**Background**

A sheet-metal shop loads its machines by hand from piles of flat steel sheets. Pallet trucks need the floor in front of the machines, so a robot can't stand there. The shop wants a six-axis robot arm that hangs from an overhead gantry, travels along the machines, and picks up each sheet by its top face only. The builder expects to sell 100 a year.

**Goals**

- Pick sheets that lie 1.1 m above the floor, up to 0.8 m out from the line of travel on the open side. Lay them on machine tables 1.6 m high, up to 1.3 m out.
- Travel 2.4 m along the line, in 3 s at most.
- Carry sheets of up to 8 kg; the smallest is 400 x 200 mm. Lay them down within ±1 mm.
- Carry 20 kg at the tool flange, for other tools later.
- Cost less than €60,000 to make, without the control cabinet.

**Constraints**

- The floor stays free in front of the line of travel and for 0.3 m behind it. Further back, the floor is concrete and may be built on.
- The gantry fits under a 4.2 m ceiling and within 5.2 m of length, apart from the arm's own reach.
- The shop's hoist lifts 800 kg, and nothing heavier may have to be lifted in one piece.
- Tools mount on the standard pattern ISO 9409-1-50-4-M6.
- Supply: 400 V three-phase, 8 kW; compressed air at 5 bar.
- The arm works two shifts in oily dust and splashes, and is protected to IP54.
- The control cabinet stands at one end of the gantry.

The designer's answer:

### How far the arm must reach

The carriage's underside is 3,100 mm above the floor, and the shoulder axis lies 440 mm below it, at 2,660. With the tool pointing down, the cups are 228 mm below the wrist centre. The low pile then asks for 1,332 mm down and 600 mm out from the shoulder, which is 1,461 mm. The machine table asks for 1,379 mm. Links of 720 and 770 mm with a 135 mm elbow offset give 1,502 mm. The shoulder stands 200 mm off the vertical axis.

The arm is estimated at 296 kg and the carriage at 154. With 20 kg of load, 470 kg travels.

### Keeping the floor free

| Choice | Taken | Alternative | Why it loses |
|---|---|---|---|
| Supports | Two columns 670 mm behind the beam, with overhanging heads | Posts under the beam | They stand on the free floor, and the carriage couldn't run past them |
| Beam | Closed box 300 x 200 x 10 | H-section | About 1/200 of the torsional stiffness at the same height |
| Track | Ground bars and track rollers on resin-bedded pads | Profile rails on planed seats | Planing a 4.48 m weldment is long-bed work, against the cost aim |
| Travel drive | Rack and pinion | Toothed belt | A belt over 4 m long is a spring between motor and carriage |
| Wrist motors | In the forearm, with short belts | At the elbow, with nested shafts | The shafts would fill the neck, through which the vacuum hose has to pass |

The heads hold the beam from above, so the carriage passes below them. Midway between columns 3,652 mm apart, the travelling weight bends the beam by FL³/48EI = 0.35 mm.

People and pallet trucks use the free floor while the arm works above it, and the design misses the need to keep them safe there. Before release, safety scanners must be fitted that watch that floor and stop every axis before anyone comes within reach of the arm or of a falling sheet. Their number, places and field have to be worked out from the stopping distance, and from what machines, piles and columns hide from them. Each entry halts the work.

### A straight track on a crooked tube

A welded tube bows by millimetres. Each 40 x 40 guide bar therefore sits on a flat steel pad that stands on jack screws. The pads are set to 0.05 mm by laser and level, and the nominal 4.5 mm gap is filled with epoxy. The rack gets the same bed.

Each corner block has a roller over the bar, one under it and two beside it. The upper stud is eccentric and takes out the play. With the arm's estimated peak tilt of 2,400 N m in normal work and bars 389 mm apart, and 58% of the load on the blocks nearer to axis 1, an upper roller there carries about 0.58 x (2,400/0.389 + 470 x 9.81/2) = 4.9 kN. A jack screw slides the gearhead plate to set the pinion's backlash.

### What each axis needs

Link masses are estimates. The load sits at the cups.

| Axis | Needs | Motor x ratio, before losses | Rated / peak |
|---|---|---|---|
| Rail | 470 kg x 4 m/s² = 1,880 N | 9.55 x 10 / 0.045 = 2,120 N | 1,900 / 5,700 N |
| A1 | 165 kg m² to 175°/s in 0.5 s: 1,010 N m | 10 x 119 = 1,190 | 980 / 2,450 |
| A2 | Hold the stretched arm: 985 N m | 14.3 x 121 = 1,730 | 1,078 / 2,695 |
| A3 | Hold the forearm: 330 N m | 4.8 x 121 = 581 | 412 / 1,029 |
| A4 | Load 228 mm off axis: 50 N m | 2.4 x 80 = 192 | 63 / 137 |
| A5 | The same: 50 N m | 1.27 x 81 = 103 | 63 / 137 |
| A6 | 20 kg up to 127 mm off axis: 25 N m | 1.27 x 50 = 63.5 | 25 / 56 |

A1 to A3 use cycloidal reducers, whose own bearings carry the links. A4 to A6 use strain-wave reducers, which are light where mass counts most.

The A1 bearing is the tightest place. At rest and stretched out, the upper arm and all that hangs on it load it with 985 + 114 kg x 9.81 x 0.2 m = 1,210 N m. Bringing A2 to full speed in 0.35 s raises that to an estimated 2,400 of the 2,450 N m allowed. Starting the rail at 4 m/s² in the same moment, with the arm stretched along it, would add at least 114 x 4 x 0.235 = 107 N m and pass the limit. The controller therefore halves A2's acceleration while the rail speeds up or brakes, which leaves 1,210 + 1,190/2 + 107 = about 1,910 N m. The turret's own overhang comes on top: A2's motor and reducer case alone add 25.6 kg x 9.81 x 0.2 m = 50 N m, which may use up the 2,450. Before release, the links must be weighed and A2's 0.35 s ramp lengthened to suit.

### A wrist with a hollow neck

The A4 spindle is hollow and passes four motor leads and the vacuum hose. They roll round it in a loop behind a service window. A5's reducer sits in the fork's right cheek. A6 is driven from the left, through a shaft on the A5 axis and a pair of mitre gears. Bending A5 therefore turns A6 as well, and the controller corrects for it.

### Holding a sheet by its top

Two 70 mm suction cups, 64 mm inside the lip, hold 2 x π/4 x 0.064² x 60,000 = 386 N at 0.6 bar of vacuum. With a friction coefficient of 0.5, an 8 kg sheet on edge is held 2.5 times over. Oil lowers the friction, so oily sheets need a test. Until that test allows more, the controller carries every sheet level and at no more than 2 m/s² sideways, even when a scanner stops the arm: with a coefficient of 0.1, the cups then hold 0.1 x (386 - 78) = 31 N against 8 x 2 = 16 N. The cups span 362 mm and spring back by 20 mm. An ejector uses the shop's air, so no pump is needed. Oily sheets also cling together; magnets to fan the pile and a double-sheet sensor must be added.

### Pieces and how they are made

At 100 a year, sand patterns pay for themselves on the hollow links. Die-casting tools wouldn't.

| Pieces | Material | Process | What it asks of the shape |
|---|---|---|---|
| Columns, beam | S235 | Sawn tube, welded | Stock sections, drilled faces |
| Heads, trays, chain and oiler brackets, covers of the connector box | S235 | Laser cut, some bent | Flat blanks, one thickness |
| Carriage plate | S235 | Laser cut, ground, drilled | Two flat faces |
| Base, turret, upper arm | Ductile iron | Sand cast, milled | Draft, cores, pads to machine |
| Elbow, forearm, wrist body | A356, T6 | Sand cast, milled | The same; light beyond the elbow |
| Pinions, drive shafts | 42CrMo4 | Turned; teeth hobbed | Ground seats |
| Spindle, trunnion, A5 flange | C45 | Turned | Seats cut true to each other |
| Pulleys, gripper bar, cup holders | 6061-T6 | Turned or milled | Bar stock |

Motors, reducers, bearings, seals, guide bars, racks, mitre gears, energy chain and cups are bought.

### Cables, grease and the end of travel

Two conduits climb one column. An energy chain in a tray beside the beam feeds the carriage. The arm's harness takes up A1's twist in a slack turn in the base and a tube through the axis, leaves the turret, and loops over shoulder and elbow in cloth sleeves. Lip seals, O-rings and gaskets close the housings.

Switches trip 200 mm before the rubber buffers. On A1, a pin meets a mild steel block whose nose bends in a full overrun. The block is then replaced, which spares the castings.

### Assembly and service

Columns are anchored first and the heads bolted on. The beam gets its bars and rack on the ground, is bedded, and is lifted to the heads. Roller blocks, carriage plate, drive and chain follow. The arm is built on a bench from the base outward, then raised and bolted to the carriage through eight M16. The gripper goes on last.

The encoder battery has its own door. Pairs of reamed 5 mm holes let a gauge set each axis to zero.

### Check against the brief

| Target | Verdict |
|---|---|
| 0.8 m out at 1.1 m; 1.3 m out at 1.6 m | Met: 0.88 m and 1.43 m, as A1 stops 10° short of straight out on that side and the carriage makes up the offset |
| Travel 2.4 m | Met: 2.66 m between switches, but at the ends only with the elbow turned away from the columns |
| 2.4 m in 3 s | Met by calculation without a sheet: 2.4/1 + 1/4 = 2.65 s; to be timed with one, as 2.4/1 + 1/2 = 2.9 s leaves only 0.1 s for softer ramps and settling |
| 8 kg, 400 x 200 mm sheets | Met by calculation on dry sheets, for which the gripper is rated at 9 kg; oily ones to be tested |
| ±1 mm | To be tested, once a camera or squaring table is added: nothing yet tells the arm where a sheet lies on its pile |
| 20 kg at the flange | Not shown yet for the arm, even with A2's acceleration halved while the rail speeds up or brakes: on estimated masses, the A1 bearing has at most 2% left and A2's rated torque 9%; not for this gripper |
| Free floor | Met: floor plates start 360 mm behind the line |
| 4.2 m high, 5.2 m long | Met: 3.74 m and 4.66 m, with the chain's bend 185 mm past its tray at one end |
| 800 kg lifts | Met: the fitted beam is heaviest, at about 620 kg |
| Tool pattern | Met: four M6 on a 50 mm circle, 31.5 mm recess, 6 mm pin |
| 400 V, 8 kW | To be tested: the motors add up to 10.65 kW, so they can't all run at rated power together; the controller caps the total draw at 8 kW, which may slow moves of several axes |
| 5 bar air | It feeds the ejector, whose data sheet must still show 0.6 bar of vacuum at that pressure |
| IP54 | To be tested |
| Two shifts | Open: the life of reducers, bearings and belts has to be worked out from the load cycle |
| €60,000 | Not costed; bedded track, stock tube and sand castings serve it, but all pieces and assembly must be priced before release |

The controller holds two more limits. It gives A2 its full range only with the arm unfolded and clear of the connector box, and stops A5 before the gripper bar meets the fork. The model still lacks the safety scanners and the devices that find and part the sheets.

design.py (build123d, millimetres) builds the pieces and their assembly, and ends with product, the parts list, where each made piece names the folder of its shop programs. Its other words: bodies: what moves as one, the first standing still; joins: how the copies of a body hold; joints: a tree, each at 0 in the pose drawn; after: joints that move first; stops: copies that meet at the end of a range; couples: gears, screws, belts and cables; springs: their two ends; cables: drawn only; order: each copy with the way it comes from, and how far; show: about six seconds of the product at work; stands: false if it is held, hung or bolted down; mounted: what a wall, door or bench holds; yearly: how many are made in a year; spec: the ratings, loads, sizes and flows of such a product; drives: what moves each axis; tools: tool points with their payload; tolerances: datums, sizes and fits that matter, by piece. Part 1 of 6:

FILE: design.py
"""Six-axis arm, 20 kg, hung under the carriage of an overhead rail, with a two-cup suction gripper."""
import math
from bisect import bisect
from dataclasses import dataclass, replace
from functools import cache
from itertools import accumulate

from build123d import *


# ---------------------------------------------------------------- holes and screwed joints
# ISO 4762: pitch, clearance hole, counterbore, head diameter, key
METRIC = {3: (0.5, 3.4, 6.5, 5.5, 2.5), 4: (0.7, 4.5, 8, 7, 3), 5: (0.8, 5.5, 10, 8.5, 4), 6: (1, 6.6, 11, 10, 5), 8: (1.25, 9, 15, 13, 6),
          10: (1.5, 11, 18, 16, 8), 12: (1.75, 13.5, 20, 18, 10), 16: (2, 17.5, 26, 24, 14), 20: (2.5, 22, 33, 30, 17)}
LEAD = 0.5  # chamfer at the mouth of each seat
BACKLASH = 0.12  # of each hobbed gear
SLIP = 0.04  # play of a pilot in its seat
CLOSE = 0.02  # play of the pilots that centre the two splines of axis 4 on each other
COAXIAL = 0.03  # zone of the seats that are in line on axes 2, 3 and 5
TIGHT = 0.01  # interference of a ground seat with its bearing


@dataclass(frozen=True)
class Hole:
    """Like holes that open on the plane `at`, whose z points out of the metal."""
    at: Plane
    d: float
    depth: float
    points: tuple = ((0, 0),)
    thread: float = 0  # tapped length; d is then the thread's size
    fit: bool = False  # H7, with a lead-in
    through: bool = False
    above: float = 0  # metal that is cleared over the mouth
    fine: float = 0  # pitch of a fine thread
    ramp: float = 0  # width of a 30 degree lead-in for an O-ring

    def pitch(self):
        return self.fine or METRIC[self.d][0]

    def on(self, plane):
        return replace(self, at=Plane(plane.location * self.at.location))

    def reversed(self):
        """A through hole, seen from its other end."""
        return replace(self, at=flipped(self.at.offset(-self.depth)), points=tuple((x, -y) for x, y in self.points), above=0)

    def mouths(self):
        return [self.at.location * Pos(*p) for p in self.points]


@dataclass(frozen=True)
class Bolts:
    """A screwed joint on the plane `at`, whose z points to the heads."""
    at: Plane
    points: tuple
    size: int
    length: int
    grip: float
    sink: float = 0
    head: str = "ISO4762"

    def on(self, plane):
        return replace(self, at=Plane(plane.location * self.at.location))

    def clear(self, grip=None):
        return Hole(self.at.offset(grip or self.grip), METRIC[self.size][1], grip or self.grip, self.points, through=True, above=self.sink)

    def counterbore(self):
        return Hole(self.at.offset(self.grip + self.sink), METRIC[self.size][2], self.sink, self.points)

    def tapped(self, through=0):
        pitch = METRIC[self.size][0]
        thread = math.ceil(self.length - self.grip + 1.5 * pitch)
        return Hole(self.at, self.size, through or thread + 2 * pitch, self.points, through or thread, through=bool(through))

    def seats(self):
        return [self.at.offset(self.grip).location * Pos(*p) for p in self.points]


def polar(radius, angle, centre=(0, 0)):
    return centre[0] + radius * math.cos(math.radians(angle)), centre[1] + radius * math.sin(math.radians(angle))


def ring(circle, count, start=0):
    return tuple(polar(circle / 2, start + 360 * k / count) for k in range(count))


def grid(xs, ys):
    return tuple((x, y) for x in xs for y in ys)


def in_row(count, pitch):
    return tuple(((k - (count - 1) / 2) * pitch, 0) for k in range(count))


def both(*values):
    return [s * v for v in values for s in (-1, 1)]


def rectangle(x0, x1, y0, y1, radius=0):
    return [(x0, y0, radius), (x1, y0, radius), (x1, y1, radius), (x0, y1, radius)]


def square(side, radius=0):
    return rectangle(-side / 2, side / 2, -side / 2, side / 2, radius)


def slot(x0, x1, width, y=0):
    return rectangle(x0 - width / 2, x1 + width / 2, y - width / 2, y + width / 2, width / 2)


def tube(outside, inside, z0, z1, edge=0):
    return [(inside / 2, z0, -edge * bool(inside)), (outside / 2, z0, -edge), (outside / 2, z1, -edge), (inside / 2, z1, -edge * bool(inside))]


def facing(way, x=0, y=0, z=0):
    """The plane through a point whose z is the named axis."""
    normal = {"X": Vector(1, 0, 0), "Y": Vector(0, 1, 0), "Z": Vector(0, 0, 1)}[way[1]] * (1 if way[0] == "+" else -1)
    return Plane((x, y, z), x_dir=(0, 1, 0) if way[1] == "X" else (1, 0, 0), z_dir=normal)


def flipped(plane):
    return Plane(plane.origin, x_dir=plane.x_dir, z_dir=-plane.z_dir)


def clip_axis(d):
    """Where a cable clamp holds a cable of that diameter; its screw stands at the origin."""
    return facing("+X", y=-d / 2 - 10, z=d / 2 + 2)


# ---------------------------------------------------------------- axes
HEIGHT = 3100  # floor to the carriage's underside
SHOULDER_X, SHOULDER_Z, UPPER_ARM, ELBOW_RISE, FOREARM_LENGTH, FLANGE_X = 200, 440, 720, 135, 770, 134
POSE = dict(A1=-157, A2=-64, A3=68, A4=0, A5=94, A6=3)
RANGE = dict(A1=(-170, 170), A2=(-85, 150), A3=(-185, 80), A4=(-180, 180), A5=(-135, 135), A6=(-360, 360))

# Each link is drawn in its own frame, as on a robot that stands upright: x forward or along the link, y to the left.
GANTRY = Pos(0, 0, HEIGHT)
BASE = GANTRY * Rot(0, 0, 90) * Rot(180, 0, 0)
TURRET = BASE * Rot(0, 0, POSE["A1"])
ARM = TURRET * Pos(SHOULDER_X, 0, SHOULDER_Z) * Rot(0, POSE["A2"] - 90, 0)
ELBOW = ARM * Pos(UPPER_ARM, 0, 0) * Rot(0, POSE["A3"] + 90, 0)
FOREARM = ELBOW * Pos(0, 0, ELBOW_RISE) * Rot(POSE["A4"], 0, 0)
WRIST = FOREARM * Pos(FOREARM_LENGTH, 0, 0) * Rot(0, -POSE["A5"], 0)
TOOL = WRIST * Pos(FLANGE_X, 0, 0) * Rot(0, 90, 0) * Rot(0, 0, POSE["A6"] + 90)

# ---------------------------------------------------------------- bought drive units, catalogue sizes, insides
@dataclass(frozen=True)
class Servo:
    """AC servo motor; z = 0 is its flange's face, and the shaft points to +z."""
    side: float
    length: float
    pilot: float
    circle: float
    screw: tuple  # size, length, flange thickness
    shaft: float
    shaft_length: float
    angled_plugs: bool = True

    def bolts(self):
        return Bolts(facing("-Z"), ring(self.circle, 4, 45), *self.screw)


@dataclass(frozen=True)
class Reducer:
    """z = 0 is the back of the case's flange, and the output faces +z. Pairs are (diameter, z)."""
    flange: tuple
    back: tuple
    front: tuple
    output: tuple
    bore: float
    case_bolts: Bolts
    output_bolts: Bolts
    play: float = SLIP


KEYS = {10: (3, 1.4), 14: (5, 2.3), 19: (6, 2.8), 22: (6, 2.8), 32: (10, 3.3), 35: (10, 3.3)}  # DIN 6885: width, depth in the hub
END_SCREW = {10: 4, 14: 5, 19: 6, 22: 6, 32: 8, 35: 8}
SHOULDER = 8  # a motor shaft's shoulder stands this far out
RAIL_MOTOR = Servo(130, 178, 110, 145, (8, 25, 12), 22, 45, False)
A1_MOTOR = Servo(130, 240, 110, 145, (8, 20, 12), 22, 45)
A2_MOTOR = Servo(176, 245, 114.3, 200, (12, 30, 16), 35, 70)
A3_MOTOR = Servo(130, 190, 110, 145, (8, 25, 12), 22, 45)
A4_MOTOR = Servo(80, 118, 70, 90, (6, 16, 8), 19, 35)
WRIST_MOTOR = Servo(60, 106, 50, 70, (4, 12, 6.5), 14, 30)
A1_REDUCER = Reducer((252, 20), (200, -22), (206, 50), (170, 59), 96, Bolts(Plane.XY, ring(233, 14), 10, 35, 20), Bolts(Plane.XY.offset(59), ring(136, 12, 15), 12, 45, 24))
A2_HUB_SCREWS = tuple(spot for circle, angles in ((128, (0, *both(18, 36))), (88, both(14))) for a in angles for spot in ring(circle, 3, 105 + a))  # seven on each of the carrier's three posts
A2_REDUCER = Reducer((260, 25), (200, -35), (196, 42), (160, 49), 26, Bolts(Plane.XY, ring(226, 16, 2), 10, 45, 25), Bolts(Plane.XY.offset(49), A2_HUB_SCREWS, 10, 35, 16, 11))
A2_JACK_HOLES = Hole(Plane.XY.offset(25), 8, 25, ring(226, 2, 125.75), through=True)  # for lifting the case off
A3_REDUCER = Reducer((190, 18), (156, -24), (154, 29), (124, 36), 22, Bolts(Plane.XY, ring(174, 16, 11.25), 8, 35, 18), Bolts(Plane.XY.offset(36), ring(96, 12, 15), 10, 35, 17))
A4_REDUCER = Reducer((107, 6), (80, -3), (86, 21), (68, 32), 26, Bolts(Plane.XY, ring(96, 8, 22.5), 5, 40, 29), Bolts(Plane.XY.offset(32), ring(44, 8, 22.5), 6, 20, 10), CLOSE)
# Axis 5 has the short hat-type unit SHF-25-2SO, with its own output bearing and no input bearings; z = 0 is the circular spline's face, and the brim is at the other end
HAT_LENGTH, HAT_BRIM, HAT_RING, HAT_RECESS, HAT_SPLINE, HAT_WAVE = 34, 110, 22, 88, 85, 61
HAT_BRIM_BOLTS = Bolts(Plane.XY.offset(HAT_LENGTH - HAT_RING), ring(102, 12, -4.5), 4, 30, HAT_RING + 2)
HAT_SPLINE_BOLTS = Bolts(facing("-Z"), ring(77, 16), 4, 10, 3.8, 4.2)
A6_REDUCER = Reducer((86, 8), (66, -28), (68, 36), (56, 42), 15, Bolts(Plane.XY, ring(77, 8, 22.5), 4, 16, 8), Bolts(Plane.XY.offset(42), ring(42, 8, 22.5), 4, 16, 7, 5))
RECESS = 4  # an output pilots this deep in its link
O_RING, O_RING_GROOVE, O_RING_RAMP = 3, (2.35, 4.1), 1.5  # motors, reducers' outputs and caps, the wrist's flanges, cable tube and connector box are bedded in liquid gasket

# ---------------------------------------------------------------- columns and heads
COLUMN, COLUMN_WALL, COLUMN_Y, COLUMN_APART = 300, 10, 670, 3652
FLOOR_PLATE, FLOOR_THICK = 620, 25
ANCHOR_HOLES = Hole(Plane.XY.offset(FLOOR_THICK), 26, FLOOR_THICK, grid(both(260), both(90, 260)), through=True)  # for M24 floor anchors
EARTH_BOLTS, LUG_END = Bolts(Plane.XY, ((0, 0),), 6, 8, 1), facing("+X", 20, 0, 3)
FLOOR_EARTH = facing("+Z", 190, 175, FLOOR_THICK)
GUSSET, GUSSET_THICK = [(12, 0), (140, 0), (140, 20), (20, 240), (0, 240), (0, 12)], 10
JOINT_PLATE, JOINT_THICK, JOINT_Z = 420, 20, -30
COLUMN_LENGTH = HEIGHT + JOINT_Z - JOINT_THICK - FLOOR_THICK
COLUMN_BOLTS = Bolts(Plane.XY, grid(both(62), [182]) + grid(both(182), both(62, 182)), 16, 40, JOINT_THICK)
STRUT_BOLTS = replace(COLUMN_BOLTS, at=facing("-Z"), points=grid(both(62), [182]))  # from below, where the strut is in the way
# Two conduits climb the second column, each a third full: the signal leads in a bore of 29, and power and air in one of 36 on the far side
CONDUIT, POWER_CONDUIT, CLIP_BOLTS = 36, 42, Bolts(Plane.XY, ((0, 0),), 6, 10, 1.5)
COLUMN_CLIPS = [Plane((x, COLUMN / 2, z), x_dir=(0, 0, -1), z_dir=(0, 1, 0)) for x in (-100, 40) for z in (400, 1400, 2400)]
HEAD_CLIP = facing("-Z", 586, 332)
HEAD_THICK, HEAD_TOP, HANGER_Z = 10, 620, 305
HEAD_SIDE = [(520, JOINT_Z + JOINT_THICK), (820, JOINT_Z + JOINT_THICK), (820, HEAD_TOP, 30), (560, HEAD_TOP, 30), (-120, 430, 30), (-120, HANGER_Z + JOINT_THICK), (185, HANGER_Z + JOINT_THICK)]
HEAD_WRAP = [(809, JOINT_Z + JOINT_THICK), (809, HEAD_TOP - 11), (561, HEAD_TOP - 11), (-109, 422), (-109, HANGER_Z + JOINT_THICK)]
HEAD_INSIDE, STRUT_LENGTH, HEAD_BEND = COLUMN - 2 * HEAD_THICK, 456, 16
STRUT_PLATE = rectangle(-HEAD_INSIDE / 2, HEAD_INSIDE / 2, -STRUT_LENGTH / 2, STRUT_LENGTH / 2)
STRUT = Plane((0, 357, 162), x_dir=(1, 0, 0), z_dir=(0, 1, 1))
HANGER, BEAM_SEAT = rectangle(-210, 210, -140, 170, 6), rectangle(-210, 210, -130, 130, 6)
HANGER_BOLTS = Bolts(Plane.XY, grid(both(182), (-95, 0, 95)), 12, 35, JOINT_THICK)

# ---------------------------------------------------------------- beam; x from its middle, z from the carriage's underside
BEAM_MID, BEAM_LENGTH, BEAM_WIDTH, BEAM_HIGH, BEAM_WALL, BEAM_CORNER, BEAM_Z, CAP_THICK = 571, 4480, 300, 200, 10, 15, 85, 6
RAIL, RAIL_Z, RAIL_PITCH, RAIL_HOLES = 40, 135, 136, 32
RACK_MODULE, RACK_TEETH, RACK_FACE, RACK_BACK, RACK_Y, RACK_COUNT, RACK_HOLES = 3, 108, 30, 27, 53, 4, 6  # pitch line at RACK_Y; the lengths butt in a gap, set with a companion rack
RAIL_LENGTH, RACK_LENGTH, RACK_EDGE = RAIL_HOLES * RAIL_PITCH, RACK_TEETH * RACK_MODULE * math.pi, 2 - RACK_FACE / 2
# No mill takes the beam, so its seats are bedded instead of cut. Each guide bar, and the rack, is screwed to the beam through one pad of bright flat bar, which stands on pairs of jack screws.
# Jacks and screws are set against each other until a laser and a level read 0.05; then the gap, which takes up the tube's bow, is injected with epoxy, and the screws are tightened on it
PAD_WIDTH, RAIL_PAD, RACK_PAD, BED, PAD_STATIONS, PAD_JACK, PAD_JACK_Y = 60, 20, 15, 4.5, 8, (5, 16), 25
RAIL_BOLTS = Bolts(Plane.XY.offset(-RAIL_PAD - BED), in_row(RAIL_HOLES, RAIL_PITCH), 8, 65, RAIL_PAD + BED + RAIL - 9, 9)
RACK_BOLTS = Bolts(Plane.XY.offset(-RACK_PAD - BED), in_row(RACK_COUNT * RACK_HOLES, RACK_LENGTH / RACK_HOLES), 8, 50, RACK_PAD + BED + RACK_FACE - 9, 9)
DATUM_PIN, DATUM_PIN_SUNK = (6, 16), 10  # each bar stands on a row of pins in its pad, and the rack's back lies against one
BUFFER_FACE, BUFFER_Y, BUFFER_Z, BUFFER_LENGTH = 1986, -35, 12, 60
BUFFER_ANGLE, BUFFER_THICK, BUFFER_WIDTH, BUFFER_HIGH = 150, 20, 110, 123  # rolled angle; it bears 33 kN, and the carriage strikes with about 15 at full speed
BUFFER_LEG = [(-BUFFER_WIDTH / 2, 0), (BUFFER_WIDTH / 2, 0), (BUFFER_WIDTH / 2, BUFFER_HIGH, 25), (-BUFFER_WIDTH / 2, BUFFER_HIGH, 25)]
BUFFER_BOLTS = Bolts(Plane.XY, grid((55, 125), both(34)), 12, 30, BUFFER_THICK)
BUFFER_TAP = Hole(facing("-X", z=BEAM_Z - BUFFER_Z), 12, BUFFER_THICK, thread=BUFFER_THICK, through=True)
DOG, DOG_X, DOG_Y, DOG_THICK = rectangle(-110, 110, -12.5, 12.5), 1860, -112, 20  # a switch trips 200 before its buffer, and the brake needs 145
DOG_BOLTS = Bolts(Plane.XY, grid(both(85), [0]), 8, 20, 11, 9)
TRAY_Y, TRAY_Z, TRAY_WIDTH, TRAY_HIGH, TRAY_THICK, TRAY_BEND = -297, 290, 166, 135, 2, 2.5
TRAY_JOINT_X, TRAY_LENGTH, TRAY_GAP, TRAY_ARM_PITCH = -781, 1450, 1, 880  # two like lengths, each on two arms
TRAY_ARM, TRAY_ARM_END = (45, 30, 4), 380  # rolled angle EN 10056
TRAY_FOOT, TRAY_FOOT_THICK = rectangle(-28, 60, 238, TRAY_Z, 4), 6
TRAY_ARM_BOLTS = Bolts(Plane.XY, grid((12, 44), [258]), 8, 16, TRAY_FOOT_THICK)
TRAY_STUD, TRAY_STUD_Y = (6, 16), 47  # clinched flush into the floor that the chain lies on, with a nut under the arm
CHAIN_WIDTH, CHAIN_HIGH, CHAIN_BEND, CHAIN_PITCH, CHAIN_BEND_X, CHAIN_ENDS = 110, 50, 175, 56, -1225, (620, -70)
CHAIN_BAND, LINK_THICK, LINK_PIVOT, LINK_GAP = 14, 3, 18, 2
CHAIN_TOP = TRAY_Z + TRAY_THICK + 2 * CHAIN_BEND
CHAIN_ANCHOR_BOLTS = Bolts(facing("-Z", CHAIN_ENDS[0] - BEAM_MID - 25, TRAY_Y, TRAY_Z + TRAY_THICK), grid([0], both(48)), 6, 12, TRAY_THICK)

# ---------------------------------------------------------------- carriage; x from axis 1
PLATE_X, PLATE_Y, PLATE_THICK, GROUND_OFF = (-524, 386), 272, 24, 0.5  # ground on both faces
CARRIAGE_PLATE = rectangle(*PLATE_X, -PLATE_Y, PLATE_Y, 2)
TRAVEL = (BEAM_MID - BUFFER_FACE - PLATE_X[0], BEAM_MID + BUFFER_FACE - PLATE_X[1])
BLOCK_FRONT = [(0, 0), (128, 0), (128, 90), (56, 90, 11), (56, 180), (0, 180)]  # x, z from the plate's corner
BLOCK_WALL, BLOCK_DEPTH, BLOCK_FOOT = 55, 110, 36
BLOCK_POCKET, BLOCK_POCKET_DEPTH = [(9, 38, 14), (117, 38, 12), (117, 71, 12), (66, 71, 24), (50, 92, 22), (9, 92, 20)], 24
NUT_POCKET = [BLOCK_POCKET[0], (74, 38, 9), (74, 60.5, 9), *BLOCK_POCKET[-2:]]  # its deeper end, round the lower stud's nut
BLOCK_RECESS = rectangle(10, 90, 132, 210, 20)  # round the upper stud's nut; it leaves a horn that guards the stud
BLOCK_BOLTS = Bolts(facing("-Z"), grid((20, 108), (-20, -90)), 12, 30, PLATE_THICK - 13, 13)  # their play sets the side rollers against the bars
ROLLER, ROLLER_WIDTH, ROLLER_FLANGE, ROLLER_RACE, ROLLER_PRELOAD = 40, 20, 31.5, 22, 0.02
# A plain cam follower KR40 lies under the bar, and an eccentric KRE40 over it. A key in the open recess turns this one until both bear,
# by 1 mm either way, and holds it while an open spanner locks its nut
STUD, STUD_PITCH, STUD_LENGTH, STUD_THREAD, STUD_X, STUD_WALL, STUD_GAP = 18, 1.5, 37, 19, 33, 20, 0.8
ECCENTRIC, ECCENTRIC_LENGTH, THROW = 22, 16, 1
ROLLER_OFF = (RAIL + ROLLER) / 2 - ROLLER_PRELOAD
UPPER_STUD, LOWER_STUD = (Hole(facing("+Y", x, BLOCK_WALL, RAIL_Z - PLATE_THICK + s * ROLLER_OFF), d, STUD_WALL, fit=True, through=True)
                          for x, s, d in ((STUD_X, 1, ECCENTRIC), (STUD_X + THROW, -1, STUD)))
NUT_DEPTH = BLOCK_WALL - STUD_WALL
# Two cylindrical yoke rollers NATR17-X on a fitted bolt DIN 609 M16 x 90 run at the bar's side, one on each unbroken land beside its screw holes
YOKE_BORE, YOKE_WIDTH, YOKE_BOLT, YOKE_BOLT_LENGTH, YOKE_BOLT_THREAD = 17, 21, 16, 90, 27
SIDE_SEAT = Hole(facing("+Z", 98, PLATE_Y - BEAM_WIDTH / 2 - BED - RAIL_PAD - RAIL / 2 - ROLLER_OFF, RAIL_Z - PLATE_THICK - YOKE_WIDTH), YOKE_BORE, 23, fit=True)
SIDE_TAP = Hole(SIDE_SEAT.at, YOKE_BOLT, 56, thread=52)
PINION_TEETH, FELT_TEETH = 30, 18  # they run open, out of reach above 2.7 m
PINION_AT = (-422, RACK_Y - RACK_MODULE * PINION_TEETH / 2)
FELT_AT = (PINION_AT[0] + 10 * RACK_MODULE * math.pi, RACK_Y - RACK_MODULE * FELT_TEETH / 2)
DRIVE_PLATE, DRIVE_THICK, DRIVE_WINDOW = rectangle(-78, 78, -88, 88, 8), 20, 130
GEARHEAD_PILOT, GEARHEAD_SHAFT, GEARHEAD_LENGTH, PINION_Z = 90, 32, 138, 26
GEARHEAD_BOLTS = Bolts(Plane.XY, ring(108, 4, 45), 8, 35, DRIVE_THICK)
DRIVE_BOLTS = Bolts(facing("-Z", z=DRIVE_THICK), grid(both(62), both(73)), 10, 35, DRIVE_THICK)
DRIVE_WASHER = (20, 10.5, 2)  # ISO 7089; it bridges the slot under each head
RAIL_PINION = [(GEARHEAD_SHAFT / 2, 0, -LEAD), (30, 0, -LEAD), (30, 4), (48, 4), (48, 36), (24, 36), (24, 30), (GEARHEAD_SHAFT / 2, 30)]
JACK_BLOCK, JACK_Y = rectangle(-32, 32, -11, 11), PINION_AT[1] - 88 - 21
JACK_BOLTS = Bolts(Plane.XY, grid(both(20), [0]), 8, 35, DRIVE_THICK)
JACK_TAP = Hole(facing("+Y", y=11, z=DRIVE_THICK / 2), 8, 22, thread=22, through=True)
FELT_TAP = Hole(Plane.XY.offset(PLATE_THICK), 10, PLATE_THICK, (FELT_AT,), PLATE_THICK, through=True)
BRACKET_THICK, BRACKET_BEND = 4, 5
CHAIN_BRACKET_X, CHAIN_BRACKET_WIDTH = -130, 120
CHAIN_BRACKET = [(-222, PLATE_THICK + 2), (-290, PLATE_THICK + 2), (-400, 137), (-400, CHAIN_TOP - CHAIN_HIGH - 2), (-236, CHAIN_TOP - CHAIN_HIGH - 2)]
BRACKET_BOLTS = Bolts(Plane.XY.offset(PLATE_THICK), grid(both(40), [-240]), 8, 16, BRACKET_THICK)
CHAIN_BOLTS = Bolts(facing("-Z", 35, TRAY_Y, CHAIN_TOP - CHAIN_HIGH), grid([0], both(48)), 6, 12, BRACKET_THICK)
OILER_X, OILER_WIDTH, OILER_Y, OILER_Z = -345, 70, -318, 152
OILER_BRACKET = [(-222, PLATE_THICK + 2), (-270, PLATE_THICK + 2), (-270, OILER_Z - 2), (-352, OILER_Z - 2)]
OILER_BOLTS = replace(BRACKET_BOLTS, points=grid(both(20), [-238]))
OILER_HOLE = Hole(facing("+Z", 0, OILER_Y, OILER_Z), 17.5, BRACKET_THICK, through=True)
SWITCH_X, SWITCH_HIGH = (PLATE_X[0] + 40, PLATE_X[1] - 40), 34
SWITCH_BOLTS = Bolts(Plane.XY.offset(PLATE_THICK), grid(both(22), [0]), 5, 16, 6)
# Clamps hold each switch's lead down the chain bracket and along the plate, on the side away from the rack
SWITCH_LEAD, LEAD_X = 4, (-20, 6)
BRACKET_CLIPS = [[Plane((x, CHAIN_BRACKET[2][0] + BRACKET_THICK / 2, z), x_dir=(0, 0, -1), z_dir=(0, 1, 0)) for z in (450, 200)] for x in LEAD_X]
PLATE_CLIPS = [[Plane((CHAIN_BRACKET_X + x, -180, PLATE_THICK), x_dir=(0, 1, 0), z_dir=(0, 0, 1)),
                *(Plane((at, DOG_Y - s * clip_axis(SWITCH_LEAD).origin.Y, PLATE_THICK), x_dir=(s, 0, 0), z_dir=(0, 0, 1)) for at in run)] for x, s, run in zip(LEAD_X, (-1, 1), ([-330], [20, 200]))]

# ---------------------------------------------------------------- base
FOOT, FOOT_THICK, FOOT_CORNER, BASE_TOP, DECK_Z = 500, 22, 62, 264, (122, 150)
BASE_SKIN = [(0, FOOT_THICK - 2), (240, FOOT_THICK - 2), (232.5, 30, 12), (228, BASE_TOP), (0, BASE_TOP)]
# The arm hangs on the deck's hub. A collar under it joins six ribs where they are deepest: at 2,400 N m they see 50 MPa, and the hub tilts by 1 arcmin
COLLAR_R, COLLAR_Z = 85, 72
BASE_CELLAR = [(0, 0), (224, 0), (221, 137, 5), (COLLAR_R + 14, 137, 8), (COLLAR_R + 12, COLLAR_Z, 3), (COLLAR_R + 2, COLLAR_Z, 3), (COLLAR_R, DECK_Z[0] - 3), (COLLAR_R, DECK_Z[0]), (0, DECK_Z[0])]
BASE_WELL = [(0, DECK_Z[1]), (96, DECK_Z[1]), (102, 147), (218, 147, 5), (220.5, BASE_TOP), (0, BASE_TOP)]
BASE_RIB, BASE_RIB_THICK, BASE_RIBS = [(92, 140), (92, COLLAR_Z + 4), (112, COLLAR_Z + 4), (226, 100), (226, 140)], 11, 6
FOOT_BOLTS = Bolts(Plane.XY, grid(both(170), both(215)) + grid(both(215), both(170)), 16, 45, FOOT_THICK - 2)
FOOT_WASHER, FOOT_SPOT = (30, 17, 3), 32  # ISO 7089
SIDE_PAD, SIDE_PAD_Z, SIDE_PAD_DRAFT = [(-112, 196), (112, 196), (60, 236, 20), (-60, 236, 20)], 10, 1.2  # a flat on each side carries a rating plate
SIDE_FACES = [Plane(Rot(0, 0, a) * Pos(0, SIDE_PAD[2][1], SIDE_PAD_Z) * Rot(SIDE_PAD_DRAFT - 90, 0, 0)) for a in (0, 180)]
RATING_PLATE, RATING_THICK, RATING_AT = square(100, 3), 1, (0, -192)
FOOT_DOWELS = Hole(facing("-Z"), 12, 16, ((120, 228), (-130, -228)), fit=True)
A1_SEAT = facing("-Z", z=205)
TUBE_OUTSIDE, TUBE_INSIDE, TUBE_LENGTH = 60, 52, 148
TUBE_R, TUBE_CONE = (TUBE_OUTSIDE - SLIP) / 2, (2, 4)  # the cone's height and length, ISO 6194: it opens the seal's lip, which the tube meets out of sight
A1_TUBE = [(TUBE_INSIDE / 2, -6, -2), (48, -6, -LEAD), (48, 0), (TUBE_R, 0), (TUBE_R, TUBE_LENGTH - TUBE_CONE[1]), (TUBE_R - TUBE_CONE[0], TUBE_LENGTH), (TUBE_INSIDE / 2, TUBE_LENGTH, -1)]
TUBE_ROOM, HARNESS, HARNESS_CLAMP_Z = 64, 32, 274  # a metre of torsion cable twists between a clamp in the connector box and one in the turret
TUBE_BOLTS = Bolts(facing("-Z"), ring(80, 4, 45), 6, 16, 6)
BOX_WIDTH, BOX_HIGH, BOX_DEPTH, BOX_WALL, BOX_FLOOR = 240, 180, 96, 6, 8
BOX_SEAT = facing("-X", x=-240, z=124)
BOX_WINDOW = Hole(Plane.XY, 60, 30, ((-32, 30),), through=True)
BOX_BOLTS = Bolts(Plane.XY, grid(both(62), both(66)), 8, 20, BOX_FLOOR)
GASKET, GASKET_SQUEEZED, LID_THICK = 1, 0.85, 4
GASKET_SUNK = (GASKET_SQUEEZED - GASKET) / 2
LID_BOLTS = Bolts(Plane.XY.offset(BOX_DEPTH), grid((-110, 0, 110), both(80)), 5, 16, LID_THICK + GASKET_SQUEEZED)
LID_TOP = BOX_DEPTH + LID_BOLTS.grip
SOCKET_X, SOCKET_CUTOUT = -55, rectangle(-18, 18, -56, 56, 2)  # EN 175301-801 size 24
SOCKET_BOLTS = Bolts(Plane.XY, grid(both(16), both(65)), 4, 10, 5)
DOOR_X, DOOR, DOOR_CUTOUT, DOOR_THICK = 48, rectangle(-25, 25, -55, 55, 5), rectangle(-16, 16, -39, 39, 2), 3
DOOR_BOLTS = Bolts(Plane.XY, grid(both(17), both(47)), 4, 8, DOOR_THICK + GASKET_SQUEEZED, head="ISO7380")
BATTERY, BATTERY_BOLTS = (30, 56, 30), Bolts(facing("-Z"), grid([0], both(33)), 3, 6, 3)  # holder of a C cell
AIR_TAP = Hole(Plane.XY.offset(LID_THICK), 10, LID_THICK, ((-98, -40),), LID_THICK, through=True, fine=1)
INLET_LENGTH = 16
EXHAUST, SILENCER, SILENCER_PITCH, SILENCER_THREAD = 8, 16, 1.5, 14  # the ejector blows off outside the box
EXHAUST_HOLE = Hole(Plane.XY.offset(LID_THICK), SILENCER + 0.5, LID_THICK, ((-96, 7),), through=True)
BOARD, BOARD_THICK, BOARD_AT = (56, 96), 1.6, (68, 0, 18)
BOARD_PLUGS = [(4, -38), *((12, -27 + 10 * k) for k in range(7))]  # battery, then the seven encoders
BOARD_BOLTS = Bolts(Plane.XY, grid(both(23), both(43)), 3, 8, BOARD_THICK)
EJECTOR, EJECTOR_X = (24, 74, 40), -82
# The vacuum line has a bore of 6 to the elbow and of 4 to the fork. The ejector's switch reads 0.29 bar with both cups open and 0.38 with one, and lets the arm lift at 0.6
VACUUM_HOSE, WRIST_HOSE = 8, 6
EJECTOR_BOLTS = Bolts(Plane.XY.offset(BOX_FLOOR), grid([0], both(42)), 4, 10, 5)
# The stop's foot lies in a slot of the base. The pin meets a rubber pad on its nose 2.5 degrees past the controller's limit.
# The nose is of mild steel, and made to bend at its round root: a full overrun of 860 J turns it through 45 degrees at 25 to 45 kN, after which the block is replaced
STOP_SUNK, STOP_WIDTH, STOP_FOOT, STOP_NOSE, STOP_ROOT, STOP_HIGH, STOP_DEPTH = 18, 80, 16, 18, 6.5, 35, 84
STOP_BLOCK = [(s * x, *rest) for s in (1, -1) for x, *rest in [(STOP_WIDTH / 2, 0), (STOP_WIDTH / 2, STOP_FOOT), (STOP_NOSE / 2, STOP_FOOT, STOP_ROOT), (STOP_NOSE / 2, STOP_DEPTH)][::s]]
STOP_SEAT = facing("-X", x=BOX_SEAT.origin.X + STOP_SUNK, z=243)
STOP_SLOT = rectangle(-STOP_WIDTH / 2 - 0.15, STOP_WIDTH / 2 + 0.15, -32, 25, 6.5)
STOP_BOSS = [(-230, 140), (-204, 140), (-207, BASE_TOP), (-230, BASE_TOP)]  # thickens the wall behind it
STOP_BOLTS = Bolts(Plane.XY, grid(both(30), [0]), 12, 30, STOP_FOOT)
STOP_PAD, STOP_PAD_THICK, STOP_PAD_Z = rectangle(-17, 17, -21, 21, 2), 10, STOP_DEPTH - 23
STOP_PLATE, STOP_PLATE_THICK = [(-35, 19, 2), (-35, -21, 2), (-2, -21), (-2, -13), (2, -13), (2, -21), (35, -21, 2), (35, 19, 2)], 3
STOP_PLATE_BOLTS = Bolts(Plane.XY, grid([0], (-4, 10)), 4, 10, STOP_PLATE_THICK, head="ISO7380")

# ---------------------------------------------------------------- turret
DISC_Z, MOTOR_SEAT_Z, SKIRT_WALL, SKIRT_MIDDLE, COLLAR_LEAN, COLLAR_LIP = 268, 287, 10, (-70, 55, 345), 12, 20
# The skirt rises from its rim over a shoulder to the deck, and sweeps up into a collar round the motor, which runs on into the drum. The cable tunnel swells it on the right.
# angle, rim's radius and top, shoulder's inset and height, deck's height at the collar, the collar's crest as x, y, z
SKIRT_ROWS = [(-180, 250, 286, 4, 295, 300, -180, 24, 308), (-162, 249, 286, 4, 295, 301, -177, -26, 310), (-146, 248, 287, 4, 297, 305, -154, -50, 322),
              (-132, 246, 290, 4, 302, 311, -128, -53, 356), (-119, 244, 294, 10, 309, 320, -96, -53, 365), (-105, 242, 298, 34, 325, 335, -56, -53, 369),
              (-90, 240, 300, 54, 332, 341, -10, -53, 372), (-78, 238, 300, 54, 332, 341, 22, -48, 378), (-66, 236, 298, 28, 319, 328, 50, -26, 392),
              (-52, 233, 291, 8, 302, 310, 80, 14, 416), (-38, 230, 277, 18, 290, 294, 124, 19, 440), (-20, 223, 271, 30, 287, 293, 160, 21, 454),
              (-3, 228, 286, 6, 298, 302, 176, 37, 460), (10, 231, 309, 5, 326, 332, 176, 66, 460), (29, 233, 306, 6, 323, 330, 152, 102, 454),
              (46, 235, 301, 7, 315, 324, 118, 114, 438), (62, 236, 298, 7, 311, 322, 76, 122, 412), (78, 238, 296, 7, 308, 320, 32, 137, 384),
              (98, 241, 293, 6, 305, 316, -28, 139, 370), (116, 244, 290, 5, 301, 312, -90, 139, 364), (130, 246, 288, 4, 298, 308, -128, 139, 354),
              (144, 248, 287, 4, 296, 304, -162, 132, 322), (160, 249, 286, 4, 295, 301, -180, 84, 310)]
# Under the skirt a wall stands on the reducer's ring and carries the drum; it encloses the cable room and its tunnel
CABLE_ROOM, TUNNEL_X, TUNNEL_END, ROOM_WALL = 236, (-20, 54), -214, 14
REDUCER_RING = [(0, A1_SEAT.origin.Z), (128, A1_SEAT.origin.Z), (130, DISC_Z + 2), (0, DISC_Z + 2)]
GEAR_ROOM_TOP, TUBE_SEAL_SEAT = 270, facing("-Z", z=258)  # the seal sits in a boss, clear of the motor's screws
GEAR_ROOM = [(0, A1_SEAT.origin.Z), (96, A1_SEAT.origin.Z), (96, 230), (112, 238), (112, GEAR_ROOM_TOP, 6), (54, GEAR_ROOM_TOP, 4), (50, TUBE_SEAL_SEAT.origin.Z), (27, TUBE_SEAL_SEAT.origin.Z),
             (27, 292), (0, 292)]
DRUM_LENGTH = 135
DRUM = [(0, 0), (133, 0), (131, 40, 200), (121, DRUM_LENGTH, 8), (0, DRUM_LENGTH)]
DRUM_ROOM = [(0, 0), (96, 0), (96, 40), (107, 46, 8), (105, 106, 8), (88, 106, 6), (82, 112, 6), (0, 112)]
DRUM_WALL = [(0, -12), (138, -12, 10), (127, DRUM_LENGTH + 8, 10), (0, DRUM_LENGTH + 8)]  # where the hollow of the skirt ends
MOTOR_POCKET = [(-166, -38, 24), (-20, -38, 12), (-20, 34, 12), (20, 34, 12), (20, 124, 30), (-166, 124, 24)]
POCKET_WALL = rectangle(-178, 32, -50, 136, 36)
DRUM_PAD_Z, ARM_SWEEP = 578, 142
DRUM_PAD_HOLES = Hole(facing("+Z", SHOULDER_X, 0, DRUM_PAD_Z), 8, 14, grid([0], (24, 92)), 11)
STOP_RADIUS, LUG_R, LUG_Z = 284, 32, (274, 302)
LUG_ROOT_X, LUG_ROOT_R = 186, 46
LUG_RIB = rectangle(0, STOP_RADIUS, 2, 16)  # ties the lug's root to the ring
PIN, PIN_SHANK, PIN_LENGTH, LUG_THICK = 36, 32, 74, LUG_Z[1] - LUG_Z[0]  # the pin goes through the lug, and a tapped disc holds it there
STOP_PIN = [(0, 0.5), ((PIN_SHANK - SLIP) / 2, 0.5, -LEAD), ((PIN_SHANK - SLIP) / 2, LUG_THICK), (PIN / 2, LUG_THICK), (PIN / 2, PIN_LENGTH, -2), (0, PIN_LENGTH)]
PIN_AT, PIN_DISC, PIN_DISC_THICK = facing("-Z", STOP_RADIUS, 0, LUG_Z[1]), 44, 6
PIN_BOLTS = Bolts(Plane.XY, ((0, 0),), 8, 70, 63, PIN_LENGTH - 63)
EXIT_TILT, EXIT_BORE, EXIT_BOSS = 32, 50, [(0, -28), (56, -28), (35, 0, 3), (0, 0)]
TURRET_EXIT = Plane(Pos(17, -194, 327) * Rot(EXIT_TILT, 0, 0))
A1_MODULE, A1_TEETH = 2, (24, 78)
A1_MOTOR_ANGLE, PINION_CORED = 153, 50
PINION_AXIS = facing("+Z", *polar(A1_MODULE * sum(A1_TEETH) / 2, A1_MOTOR_ANGLE))
A1_MOTOR_SEAT = flipped(PINION_AXIS.offset(MOTOR_SEAT_Z))
A1_PINION = [(11, 0, -LEAD), (19, 0, -LEAD), (19, 20), (26, 20), (26, 45), (15, 45), (15, 38), (11, 38)]
A1_GEAR_Z = 233
A1_GEAR = [(33, 0), (48, 0), (48, -3, -LEAD), (56, -3), (56, 2), (80, 2), (80, 24), (66, 24), (66, 10), (33, 10)]
A1_GEAR_BOLTS = Bolts(Plane.XY, ring(82, 6), 6, 20, 10)
A2_SEAT, A2_MOTOR_SEAT = facing("-Y", SHOULDER_X, 0, SHOULDER_Z), facing("-Y", SHOULDER_X, DRUM_LENGTH, SHOULDER_Z)
TUBE_SEAL, A2_SEAL, A3_SEAL, A4_SEAL = (TUBE_OUTSIDE, 80, 8), (50, 68, 8), (35, 52, 7), (150, 170, 8)
PLUG, PLUG_PITCH, PLUG_THREAD = 12, 1.5, 12  # DIN 908; grease goes in on the motor's side, passes through the reducer, and leaves on its output side
PLUG_RADIUS, PLUG_ANGLES, PLUG_Z = 190, (-116, 180), (316, 298)
GREASE_WAY, GREASE_WAY_Z, GREASE_WAY_WALL, GREASE_WELL, WELL_RADIUS = (18, 13, 79), 250, 8, 24, 179  # cast from the gear room out to a well under each plug
GREASE_WELLS = [facing("+Z", *polar(WELL_RADIUS, a), z - 13) for a, z in zip(PLUG_ANGLES, PLUG_Z)]
A1_PLUG_TAPS = [Hole(facing("+Z", *polar(PLUG_RADIUS, a), z), PLUG, 22, thread=13, above=12, fine=PLUG_PITCH) for a, z in zip(PLUG_ANGLES, PLUG_Z)]
A2_PLUG_TAPS = Hole(flipped(A2_MOTOR_SEAT), PLUG, 40, grid([0], both(98)), 15, through=True, fine=PLUG_PITCH)
# Axis 1 vents at its top: by a groove under the carrier, a hole in the base's deck and a hose to a capped outlet in its side
GREASE_HOSE, VENT_RADIUS, VENT_GROOVE_DEPTH, TAIL_END = 8, 56, 4, 22
VENT_AT = Plane(Rot(0, 0, -60) * Pos(0, 0, DECK_Z[1] - RECESS))
VENT_GROOVE = slot(42, VENT_RADIUS, 12)
VENT_TAP = Hole(flipped(VENT_AT.offset(DECK_Z[0] - VENT_AT.origin.Z)), 10, 20, ((VENT_RADIUS, 0),), 11, through=True, fine=1)
OUTLET_TAP = Hole(SIDE_FACES[1], PLUG, 18, ((-35, -60),), 18, through=True, fine=PLUG_PITCH)

# ---------------------------------------------------------------- upper arm
# x along the arm, outer face, inner face, back, front, fullness
ARM_ROWS = [(-104, -88, -52, -14, 14, 4), (-97, -90, -52, -40, 40, 5), (-78, -95, -52, -70, 70, 6), (-45, -105, -52, -95, 95, 7), (0, -119, -52, -105, 105, 7),
            (50, -136, -53, -100, 100, 7), (110, -156, -62, -86, 86, 7), (180, -176, -82, -76, 76, 7), (270, -195, -97, -71, 71, 7), (400, -207, -108, -68, 68, 7),
            (520, -207, -114, -70, 70, 7), (620, -200, -119, -78, 78, 7), (680, -191, -122, -86, 86, 7), (720, -183, -122, -88, 88, 7), (758, -175, -122, -79, 79, 7),
            (786, -168, -122, -58, 58, 6), (801, -164, -122, -34, 34, 5), (807, -162, -122, -13, 13, 4)]
ARM_WALL = 8
SHOULDER_RECESS, ELBOW_RECESS, SHOULDER_HUB, ELBOW_HUB = (82, 48, 84), (68, 44, 38), 186, 152
ARM_A2, ARM_A3 = facing("-Y"), facing("-Y", UPPER_ARM, -84)
ARM_PADS = [Hole(facing("-Y", x, y), 6, 10, grid([0], (-24, 0, 24)), 7) for x, y in ((168, -178), (618, -205))]
ARM_RIM_HOLES = [Hole(facing("-Y", y=-96), 5, 16, tuple(polar(92, a) for a in (166, 180, 194)), 13), Hole(facing("-Y", UPPER_ARM, -170), 5, 16, tuple(polar(77, a) for a in (-16, 0, 16)), 13)]
BUNDLE, SLEEVE_D, ARM_CLAMP = 24, 42, (30, 50, 36)  # a block clamp, DIN 3015 group 3, grips the bundle on a boss in each recess
ARM_CLAMP_SEATS, ARM_CLAMP_BOSS = [facing("-Y", 104, -98), facing("-Y", 650, -149)], rectangle(-9, 9, -25, 25, 6)
ARM_CLAMP_BOLTS = Bolts(Plane.XY, grid([0], both(16.5)), 6, 45, ARM_CLAMP[2])

# ---------------------------------------------------------------- elbow housing
BARREL_AXIS, BARREL_FRONT, A4_MOTOR_ROOM = facing("+X", z=ELBOW_RISE), 172, 151
CONE_R, CONE_END = (74.5, 58), -46  # the barrel's back runs on as a cone round the motor
BARREL = [(0, 0), (CONE_R[0], 0), (91, 27, 6), (90, BARREL_FRONT, 2), (0, BARREL_FRONT)]
BARREL_ROOM = [(0, 0), (50, 0), (50, 16), (76, 29, 10), (76, 106, 6), (60, 116), (60, 141), (79, 141), (79, BARREL_FRONT), (0, BARREL_FRONT)]
A3_SEAT, A3_MOTOR_SEAT = facing("-Y", y=-84), facing("-Y", y=72)
A3_PLUG_TAPS = replace(A2_PLUG_TAPS, at=flipped(A3_MOTOR_SEAT), depth=32, points=grid(both(77), [0]))
ELBOW_DRUM = [(0, -84), (96, -84), (99, 0), (93, 72, 5), (0, 72)]
ELBOW_ROOM = [(0, -84), (74, -84), (74, -56), (88, -46, 6), (84, 48, 8), (0, 48)]
ELBOW_WEB = [(10, 20, 90, -54, 54, 3), (50, 20, 112, -60, 60, 3), (85, 30, 146, -66, 66, 3), (120, 50, 158, -68, 68, 3)]
ELBOW_PAD_Z = ELBOW_RISE + 103
ELBOW_PADS = [Hole(facing("+Z", x, 0, ELBOW_PAD_Z), 6, 13, grid([0], both(12, 36)), 10) for x in (28, 158)]
ELBOW_ENTRY, ENTRY_BORE = facing("-Y", 100, -98, ELBOW_RISE + 8), 44
WRIST_LINES, GLAND_CIRCLE, GLAND_SQUEEZE = (5, 5, 5, 5, WRIST_HOSE), 15, 1.6  # four leads and the vacuum hose; a rubber insert grips each of them at both ends of their loop, and the outer one seals the elbow
# The clip stands in the sector that the upper arm never sweeps, and aims the sleeve out past the arm's face
SLEEVE_CLIP = Plane((134, -86, 86), x_dir=(-1, -3, 4), z_dir=(0, -4, -3))
# The wrist's lines are taped side by side and greased. Their loop is laid, checked and changed through a window in the barrel's left side, and lies on a slide tape
SERVICE_SEAT, SERVICE_THICK = Plane((74, 96, ELBOW_ENTRY.origin.Z), x_dir=(1, 0, 0), z_dir=(0, 1, 0)), 4
SERVICE_COVER, SERVICE_WINDOW, SERVICE_DEPTH = rectangle(-44, 44, -50, 50, 10), rectangle(-30, 30, -36, 36, 12), 40
SERVICE_BOLTS = Bolts(Plane.XY, (*grid(both(36), both(42)), *grid(both(37), [0]), *grid([0], both(43))), 4, 12, SERVICE_THICK + GASKET_SQUEEZED, head="ISO7380")
SLIDE_TAPE, SLIDE_TAPE_ARC = tube(152, 151, 46, 100), (38, 138)
A4_PILOT = 108
A4_FLANGE = [(22, -10), (35, -10), (35, -14, -LEAD), (54, -14), (54, CONE_END, -LEAD), (CONE_R[1], CONE_END, -1), (CONE_R[0], -5), (CONE_R[0], 0),
             ((A4_PILOT - CLOSE) / 2, 0), ((A4_PILOT - CLOSE) / 2, 3, -LEAD), (40, 3), (40, -0.5), (22, -0.5)]
A4_FLANGE_BOLTS = Bolts(facing("-Z"), ring(132, 6, 30), 5, 25, 14, 26)
A4_SEAT, A4_MOTOR_SEAT = BARREL_AXIS.offset(3), BARREL_AXIS.offset(-14)
# The gear of axis 4 is greased for life. The motor's oil seal, this cap's lip seal and the spindle's floor close its room
A4_GEAR_SEAL, A4_CAP_END = (A4_REDUCER.output[0], 82, 7), A4_REDUCER.case_bolts.grip
A4_SEAL_CAP = [(43, 6, -LEAD), (53.25, 6), (53.25, A4_CAP_END, -LEAD), (A4_GEAR_SEAL[1] / 2, A4_CAP_END, -LEAD), (A4_GEAR_SEAL[1] / 2, 21.5), (43, 21.5)]
A4_BEARING, A4_BEARING_X = (80, 165, 22), 138  # crossed rollers RU124
A4_OUTER_BOLTS = Bolts(Plane.XY, ring(148, 10, 18), 5, 25, 16.5, 5.5)
A4_INNER_BOLTS = Bolts(Plane.XY.offset(22), ring(97, 10), 5, 16, 9.5, 5.5)
FOREARM_X = 175
A4_SPINDLE = [(0, 35), (34, 35), (34, 33, -LEAD), (38, 33, -LEAD), (38, 137), (40 - SLIP / 4, 138), (40 - SLIP / 4, 160), (56, 160), (56, 161), (75, 161, -LEAD), (75, FOREARM_X, -1),
              (31, FOREARM_X, -LEAD), (31, 45), (0, 45)]
SPINDLE_WINDOW = Hole(facing("-X", -39, 0, 68), 30, 13, through=True)
FOREARM_BOLTS = Bolts(facing("+X", FOREARM_X), ring(134, 12, 15), 6, 25, 12)
FOREARM_DOWEL = Hole(Plane.XY.offset(FOREARM_X), 6, 7, ((67, 0),), fit=True)

# ---------------------------------------------------------------- forearm and wrist drives
FOREARM_ROWS = [(183, -58, 58, -58, 58, 2), (205, -53, 53, -53, 53, 2), (270, -51, 51, -51, 51, 2), (420, -49, 49, -49, 49, 2), (460, -53, 53, -51, 51, 2.1),
                (505, -70, 70, -59, 59, 2.7), (545, -92, 92, -66, 66, 3.5), (575, -106, 106, -70, 70, 4), (600, -115, 115, -73, 73, 4.3), (646, -128, 128, -78, 78, 5)]  # the flare runs on over the covers
FOREARM_WALL, FOREARM_FLANGE = 7, 152
FORK_Y, FORK_R, FORK_GAP, FORK_ROOT_X = 60, 70, 44.5, 650
COVER_BACK_X, COVER_BACK_R, COVER_SWEEP, COVER_GAP = 532, 95, 36, 1  # each cover's round back lies flush in the neck

# The bay is longer behind the motors, so that each slides in with its plugs on, and a finger reaches them from the other cheek
MOTOR_BAY = [(639, -63, 6), (639, 63, 6), (569, 63, 6), (569, 43, 4), (554, 43, 6), (554, -43, 6), (569, -43, 4), (569, -63, 6)]
FOREARM_PADS = [Hole(facing("+Z", x, 0, 57), 5, 10, grid([0], both(25)), 7) for x in (290, 364)] + [Hole(facing("+Z", 645, 0, 77), 5, 10, grid([0], both(34)), 7)]
RIGHT, LEFT = facing("-Y", y=-FORK_Y), Plane((0, FORK_Y, 0), x_dir=(1, 0, 0), z_dir=(0, 1, 0))
COVER_DEPTH, COVER_WALL, COVER_EDGE, COVER_BOSS = 40, 4.5, 12, 6
COVER_BOLTS = Bolts(Plane.XY, (*(polar(63.5, a, (FOREARM_LENGTH, 0)) for a in both(38)), *grid((700, 745), both(61)), *grid([545], both(33))), 4, 25, 18, COVER_DEPTH - 17)
PULLEY_TEETH, BELT_WIDTH, BELT_BACK = 28, 9, 1.7  # HTD 5M
PULLEY_R, GROOVE_WIDTH, GROOVE_DEPTH = 21.7, 3.2, 2.1
PULLEY_Z, PULLEY_LENGTH = 18, 12.5
PULLEY = [(7, 0, -LEAD), (24, 0), (24, 1.5), (PULLEY_R, 1.5), (PULLEY_R, PULLEY_LENGTH), (7, PULLEY_LENGTH, -LEAD)]
WRIST_MOTOR_AT = (603, -31)
MOTOR_PLATE, MOTOR_PLATE_THICK = [(-30, -30, 6), (30, -30), (57, -22, 6), (76, -7, 4), (76, 7, 4), (57, 22, 6), (30, 30), (-30, 30, 6)], 6
MOTOR_PLATE_BOLTS = Bolts(Plane.XY, ((48, -15), (48, 15), (66, 0)), 4, 12, MOTOR_PLATE_THICK, head="ISO7380")
HAT_Z, HAT_ROOM = 40, 92  # the circular spline's face from the fork's middle; the opening round it in cheek and wrist
HAT_END = HAT_Z + HAT_LENGTH
A5_SEAT = facing("-Y", FOREARM_LENGTH, -HAT_Z)
SUPPORT_BEARING, SHAFT_BEARING, PILOT_BEARING = (50, 72, 12), (15, 32, 9), (10, 19, 5)  # 6910, 6002 and 6800
SUPPORT_FLOAT = 1  # the reducer's bearing alone locates the wrist along axis 5; the support bearing floats in its cheek, this far from its cap
SUPPORT_Z = FORK_Y - SUPPORT_FLOAT - SUPPORT_BEARING[2]
BEARING_CAP = tube(92, 65, 0, 3)
CAP_BOLTS = Bolts(Plane.XY, ring(82, 4), 4, 10, 3, head="ISO7380")
FITTING_ANGLE = 3
FITTING_TAP = Hole(Plane(Vector(*polar(FORK_R, FITTING_ANGLE, (FOREARM_LENGTH, 0)), 0).rotate(Axis.X, 90) + Vector(0, 52, 0), z_dir=Vector(*polar(1, FITTING_ANGLE)).rotate(Axis.X, 90)), 5, 15, thread=7)
HOSE_TAP = Hole(LEFT, 5, 10, (polar(56, -FITTING_ANGLE, (FOREARM_LENGTH, 0)),), 6)  # meets the fork fitting's hole
FITTING_THREAD, ELBOW_PORT, TWIN_PORTS = 5, facing("+Y", y=14, z=9.5), Hole(Plane.XY.offset(17), 4, 9, grid(both(3.5), [0]))

# ---------------------------------------------------------------- wrist
WRIST_Y, WRIST_NOSE = 43, 80
WRIST_SIDE = [(-52, -60, 22), (64, -60, 4), (WRIST_NOSE + 1, -43), (WRIST_NOSE + 1, 43), (64, 60, 4), (-52, 60, 40)]
WRIST_ROOM = rectangle(-28, 44, -24, 24, 8)
# The lid lies flush, and is screwed down metal to metal on an O-ring, which it squeezes by a quarter
WRIST_LID, WRIST_LID_THICK, WRIST_LID_SEAT = rectangle(-47, 47, -32, 32, 5), 5, facing("-Z", 8, 0, -55)
WRIST_LID_BOLTS = Bolts(Plane.XY, grid(both(42), both(27)), 3, 12, WRIST_LID_THICK, head="ISO7380")
LID_GAP, LID_CORD, LID_GROOVE, LID_RING = 0.4, 2, (2.7, 1.5), rectangle(-39.5, 39.5, -27.5, 27.5, 11.5)
# The mitres' room is filled to 70% with 220 ml of semi-fluid grease NLGI 00 by one plug, while the other vents it
WRIST_PLUG_TAPS = Hole(Plane.XY.offset(58), PLUG, 15, grid((2, 30), [11]), 15, through=True, above=2, fine=PLUG_PITCH)
A6_SEAT, WRIST_A5, CROSS_AXIS = facing("+X", WRIST_NOSE), facing("-Y"), facing("+Y")
JOURNAL_R, SHAFT_SEAT_R, SHAFT_R = (SUPPORT_BEARING[0] + TIGHT) / 2, (SHAFT_BEARING[1] + CLOSE) / 2, (SHAFT_BEARING[0] + TIGHT) / 2
# The cross shaft's inner bearing is bonded against its shoulder. The outer one slides in its seat, and a wave spring presses its outer ring with 89 N
BEARING_Z, WAVE_SPRING, CROSS_SEAL = (26, 59), (31.6, 24.4, 2, 0.4), (18, 28, 7)  # the spring's outside, inside, fitted length and strip
BEARING_END, SPRING_Z, TRUNNION_PILOT, TRUNNION_FLANGE = BEARING_Z[1] + SHAFT_BEARING[2], BEARING_Z[1] - WAVE_SPRING[2], 54, 5.5
TRUNNION = [(SHAFT_SEAT_R, 26, -LEAD), ((TRUNNION_PILOT - CLOSE) / 2, 26, -LEAD), ((TRUNNION_PILOT - CLOSE) / 2, 37), (35.5, 37), (35.5, 37 + TRUNNION_FLANGE), (27.5, 37 + TRUNNION_FLANGE),
            (27.5, SUPPORT_Z), (JOURNAL_R, SUPPORT_Z), (JOURNAL_R, BEARING_END, -LEAD),
            (SHAFT_SEAT_R, BEARING_END, -LEAD), (SHAFT_SEAT_R, SPRING_Z), (CROSS_SEAL[1] / 2, SPRING_Z, -0.3), (CROSS_SEAL[1] / 2, 35), (SHAFT_SEAT_R, 35)]
TRUNNION_BOLTS = Bolts(Plane.XY.offset(37), ring(63, 6), 4, 12, TRUNNION_FLANGE)
MITRE_MODULE, MITRE_TEETH, MITRE_SPIRAL, MITRE_Z = 1.5, 24, 35, (14, 24)  # shims under the trunnion set the backlash and stay undrawn
PULLEY_END = FORK_Y + PULLEY_Z + PULLEY_LENGTH
SHAFT_END = [(SHAFT_R, BEARING_END - 0.5), (7 - SLIP / 2, BEARING_END - 0.5), (7 - SLIP / 2, PULLEY_END - 0.5, -LEAD), (0, PULLEY_END - 0.5)]
CROSS_SHAFT = [(0, 14.5), (5 - SLIP / 2, 14.5, -0.3), (5 - SLIP / 2, 24), (9.5, 24), (9.5, 26), (SHAFT_R, 26), *SHAFT_END]
MITRE_KEY, PULLEY_KEY, WAVE_KEY = (10, 15.5, 23.5), (14, 75, 89), (10, 43, 55)  # shaft, from, to
SPACER_LENGTH = FORK_Y + PULLEY_Z - BEARING_END
BEARING_SLEEVE, PULLEY_SPACER = [(7.52, 35), (CROSS_SEAL[0] / 2, 35, -LEAD), (CROSS_SEAL[0] / 2, BEARING_Z[1], -LEAD), (7.52, BEARING_Z[1])], tube(22, 14.1, -SPACER_LENGTH, 0)
# The input shaft of axis 5 runs in a bearing on each side of the wave generator, so that the belt doesn't pull on the gear
WAVE_Z, PILOT_R = (HAT_Z, BEARING_Z[1] - 2), (PILOT_BEARING[0] + TIGHT) / 2
PILOT_Z = WAVE_Z[0] - PILOT_BEARING[2]
A5_INPUT_SHAFT = [(0, PILOT_Z), (PILOT_R, PILOT_Z, -0.3), (PILOT_R, WAVE_Z[1]), (9.5, WAVE_Z[1]), (9.5, BEARING_Z[1]), (SHAFT_R, BEARING_Z[1]), *SHAFT_END]
A5_CAP_R, A5_CAP_RIM, A5_CAP_END = (HAT_RECESS - CLOSE) / 2, HAT_END + HAT_BRIM_BOLTS.grip - HAT_RING, HAT_END + 3
A5_INPUT_CAP = [(SHAFT_SEAT_R, BEARING_Z[1], -LEAD), (21, BEARING_Z[1], -LEAD), (21, HAT_END - 2.5), (A5_CAP_R, HAT_END - 2.5, -LEAD), (A5_CAP_R, HAT_END), (HAT_BRIM / 2, HAT_END), (HAT_BRIM / 2, A5_CAP_RIM),
                (46, A5_CAP_RIM), (45, A5_CAP_END), (14, A5_CAP_END), (14, BEARING_END), (SHAFT_SEAT_R, BEARING_END)]
# A flange is screwed to the circular spline on the bench, and then to the wrist from inside; it holds the pilot bearing and parts the two greases
A5_FLANGE_Z, A5_FLANGE_PILOT = HAT_Z - HAT_SPLINE_BOLTS.grip - HAT_SPLINE_BOLTS.sink, 28
A5_FLANGE = [(0, 26.5), ((A5_FLANGE_PILOT - CLOSE) / 2, 26.5, -LEAD), ((A5_FLANGE_PILOT - CLOSE) / 2, A5_FLANGE_Z), (45, A5_FLANGE_Z, -LEAD), (45, HAT_Z + 2.5), (HAT_SPLINE / 2, HAT_Z + 2.5, -LEAD), (HAT_SPLINE / 2, HAT_Z),
             (PILOT_BEARING[1] / 2, HAT_Z, -0.3), (PILOT_BEARING[1] / 2, PILOT_Z - 0.5), (0, PILOT_Z - 0.5)]
A5_FLANGE_BOLTS = Bolts(facing("-Z", z=A5_FLANGE_Z), ring(42, 8, 22.5), 6, 12, 6)

# ---------------------------------------------------------------- tool flange, ISO 9409-1-50-4-M6, and gripper
TOOL_FLANGE = [(10, -12), (28, -12), (28, -14, -LEAD), (31.5, -14, -LEAD), (31.5, 0, -LEAD), (15.75, 0, -LEAD), (15.75, -6), (10, -6)]
TOOL_BOLTS = Bolts(Plane.XY, ring(50, 4, 45), 6, 20, 9, 7)
TOOL_DOWEL = Hole(Plane.XY, 6, 8, ((25, 0),), fit=True)
BAR_LENGTH, BAR_WIDTH, BAR_THICK, BAR_SPIGOT, CUP_X = 384, 72, 16, 4, 146
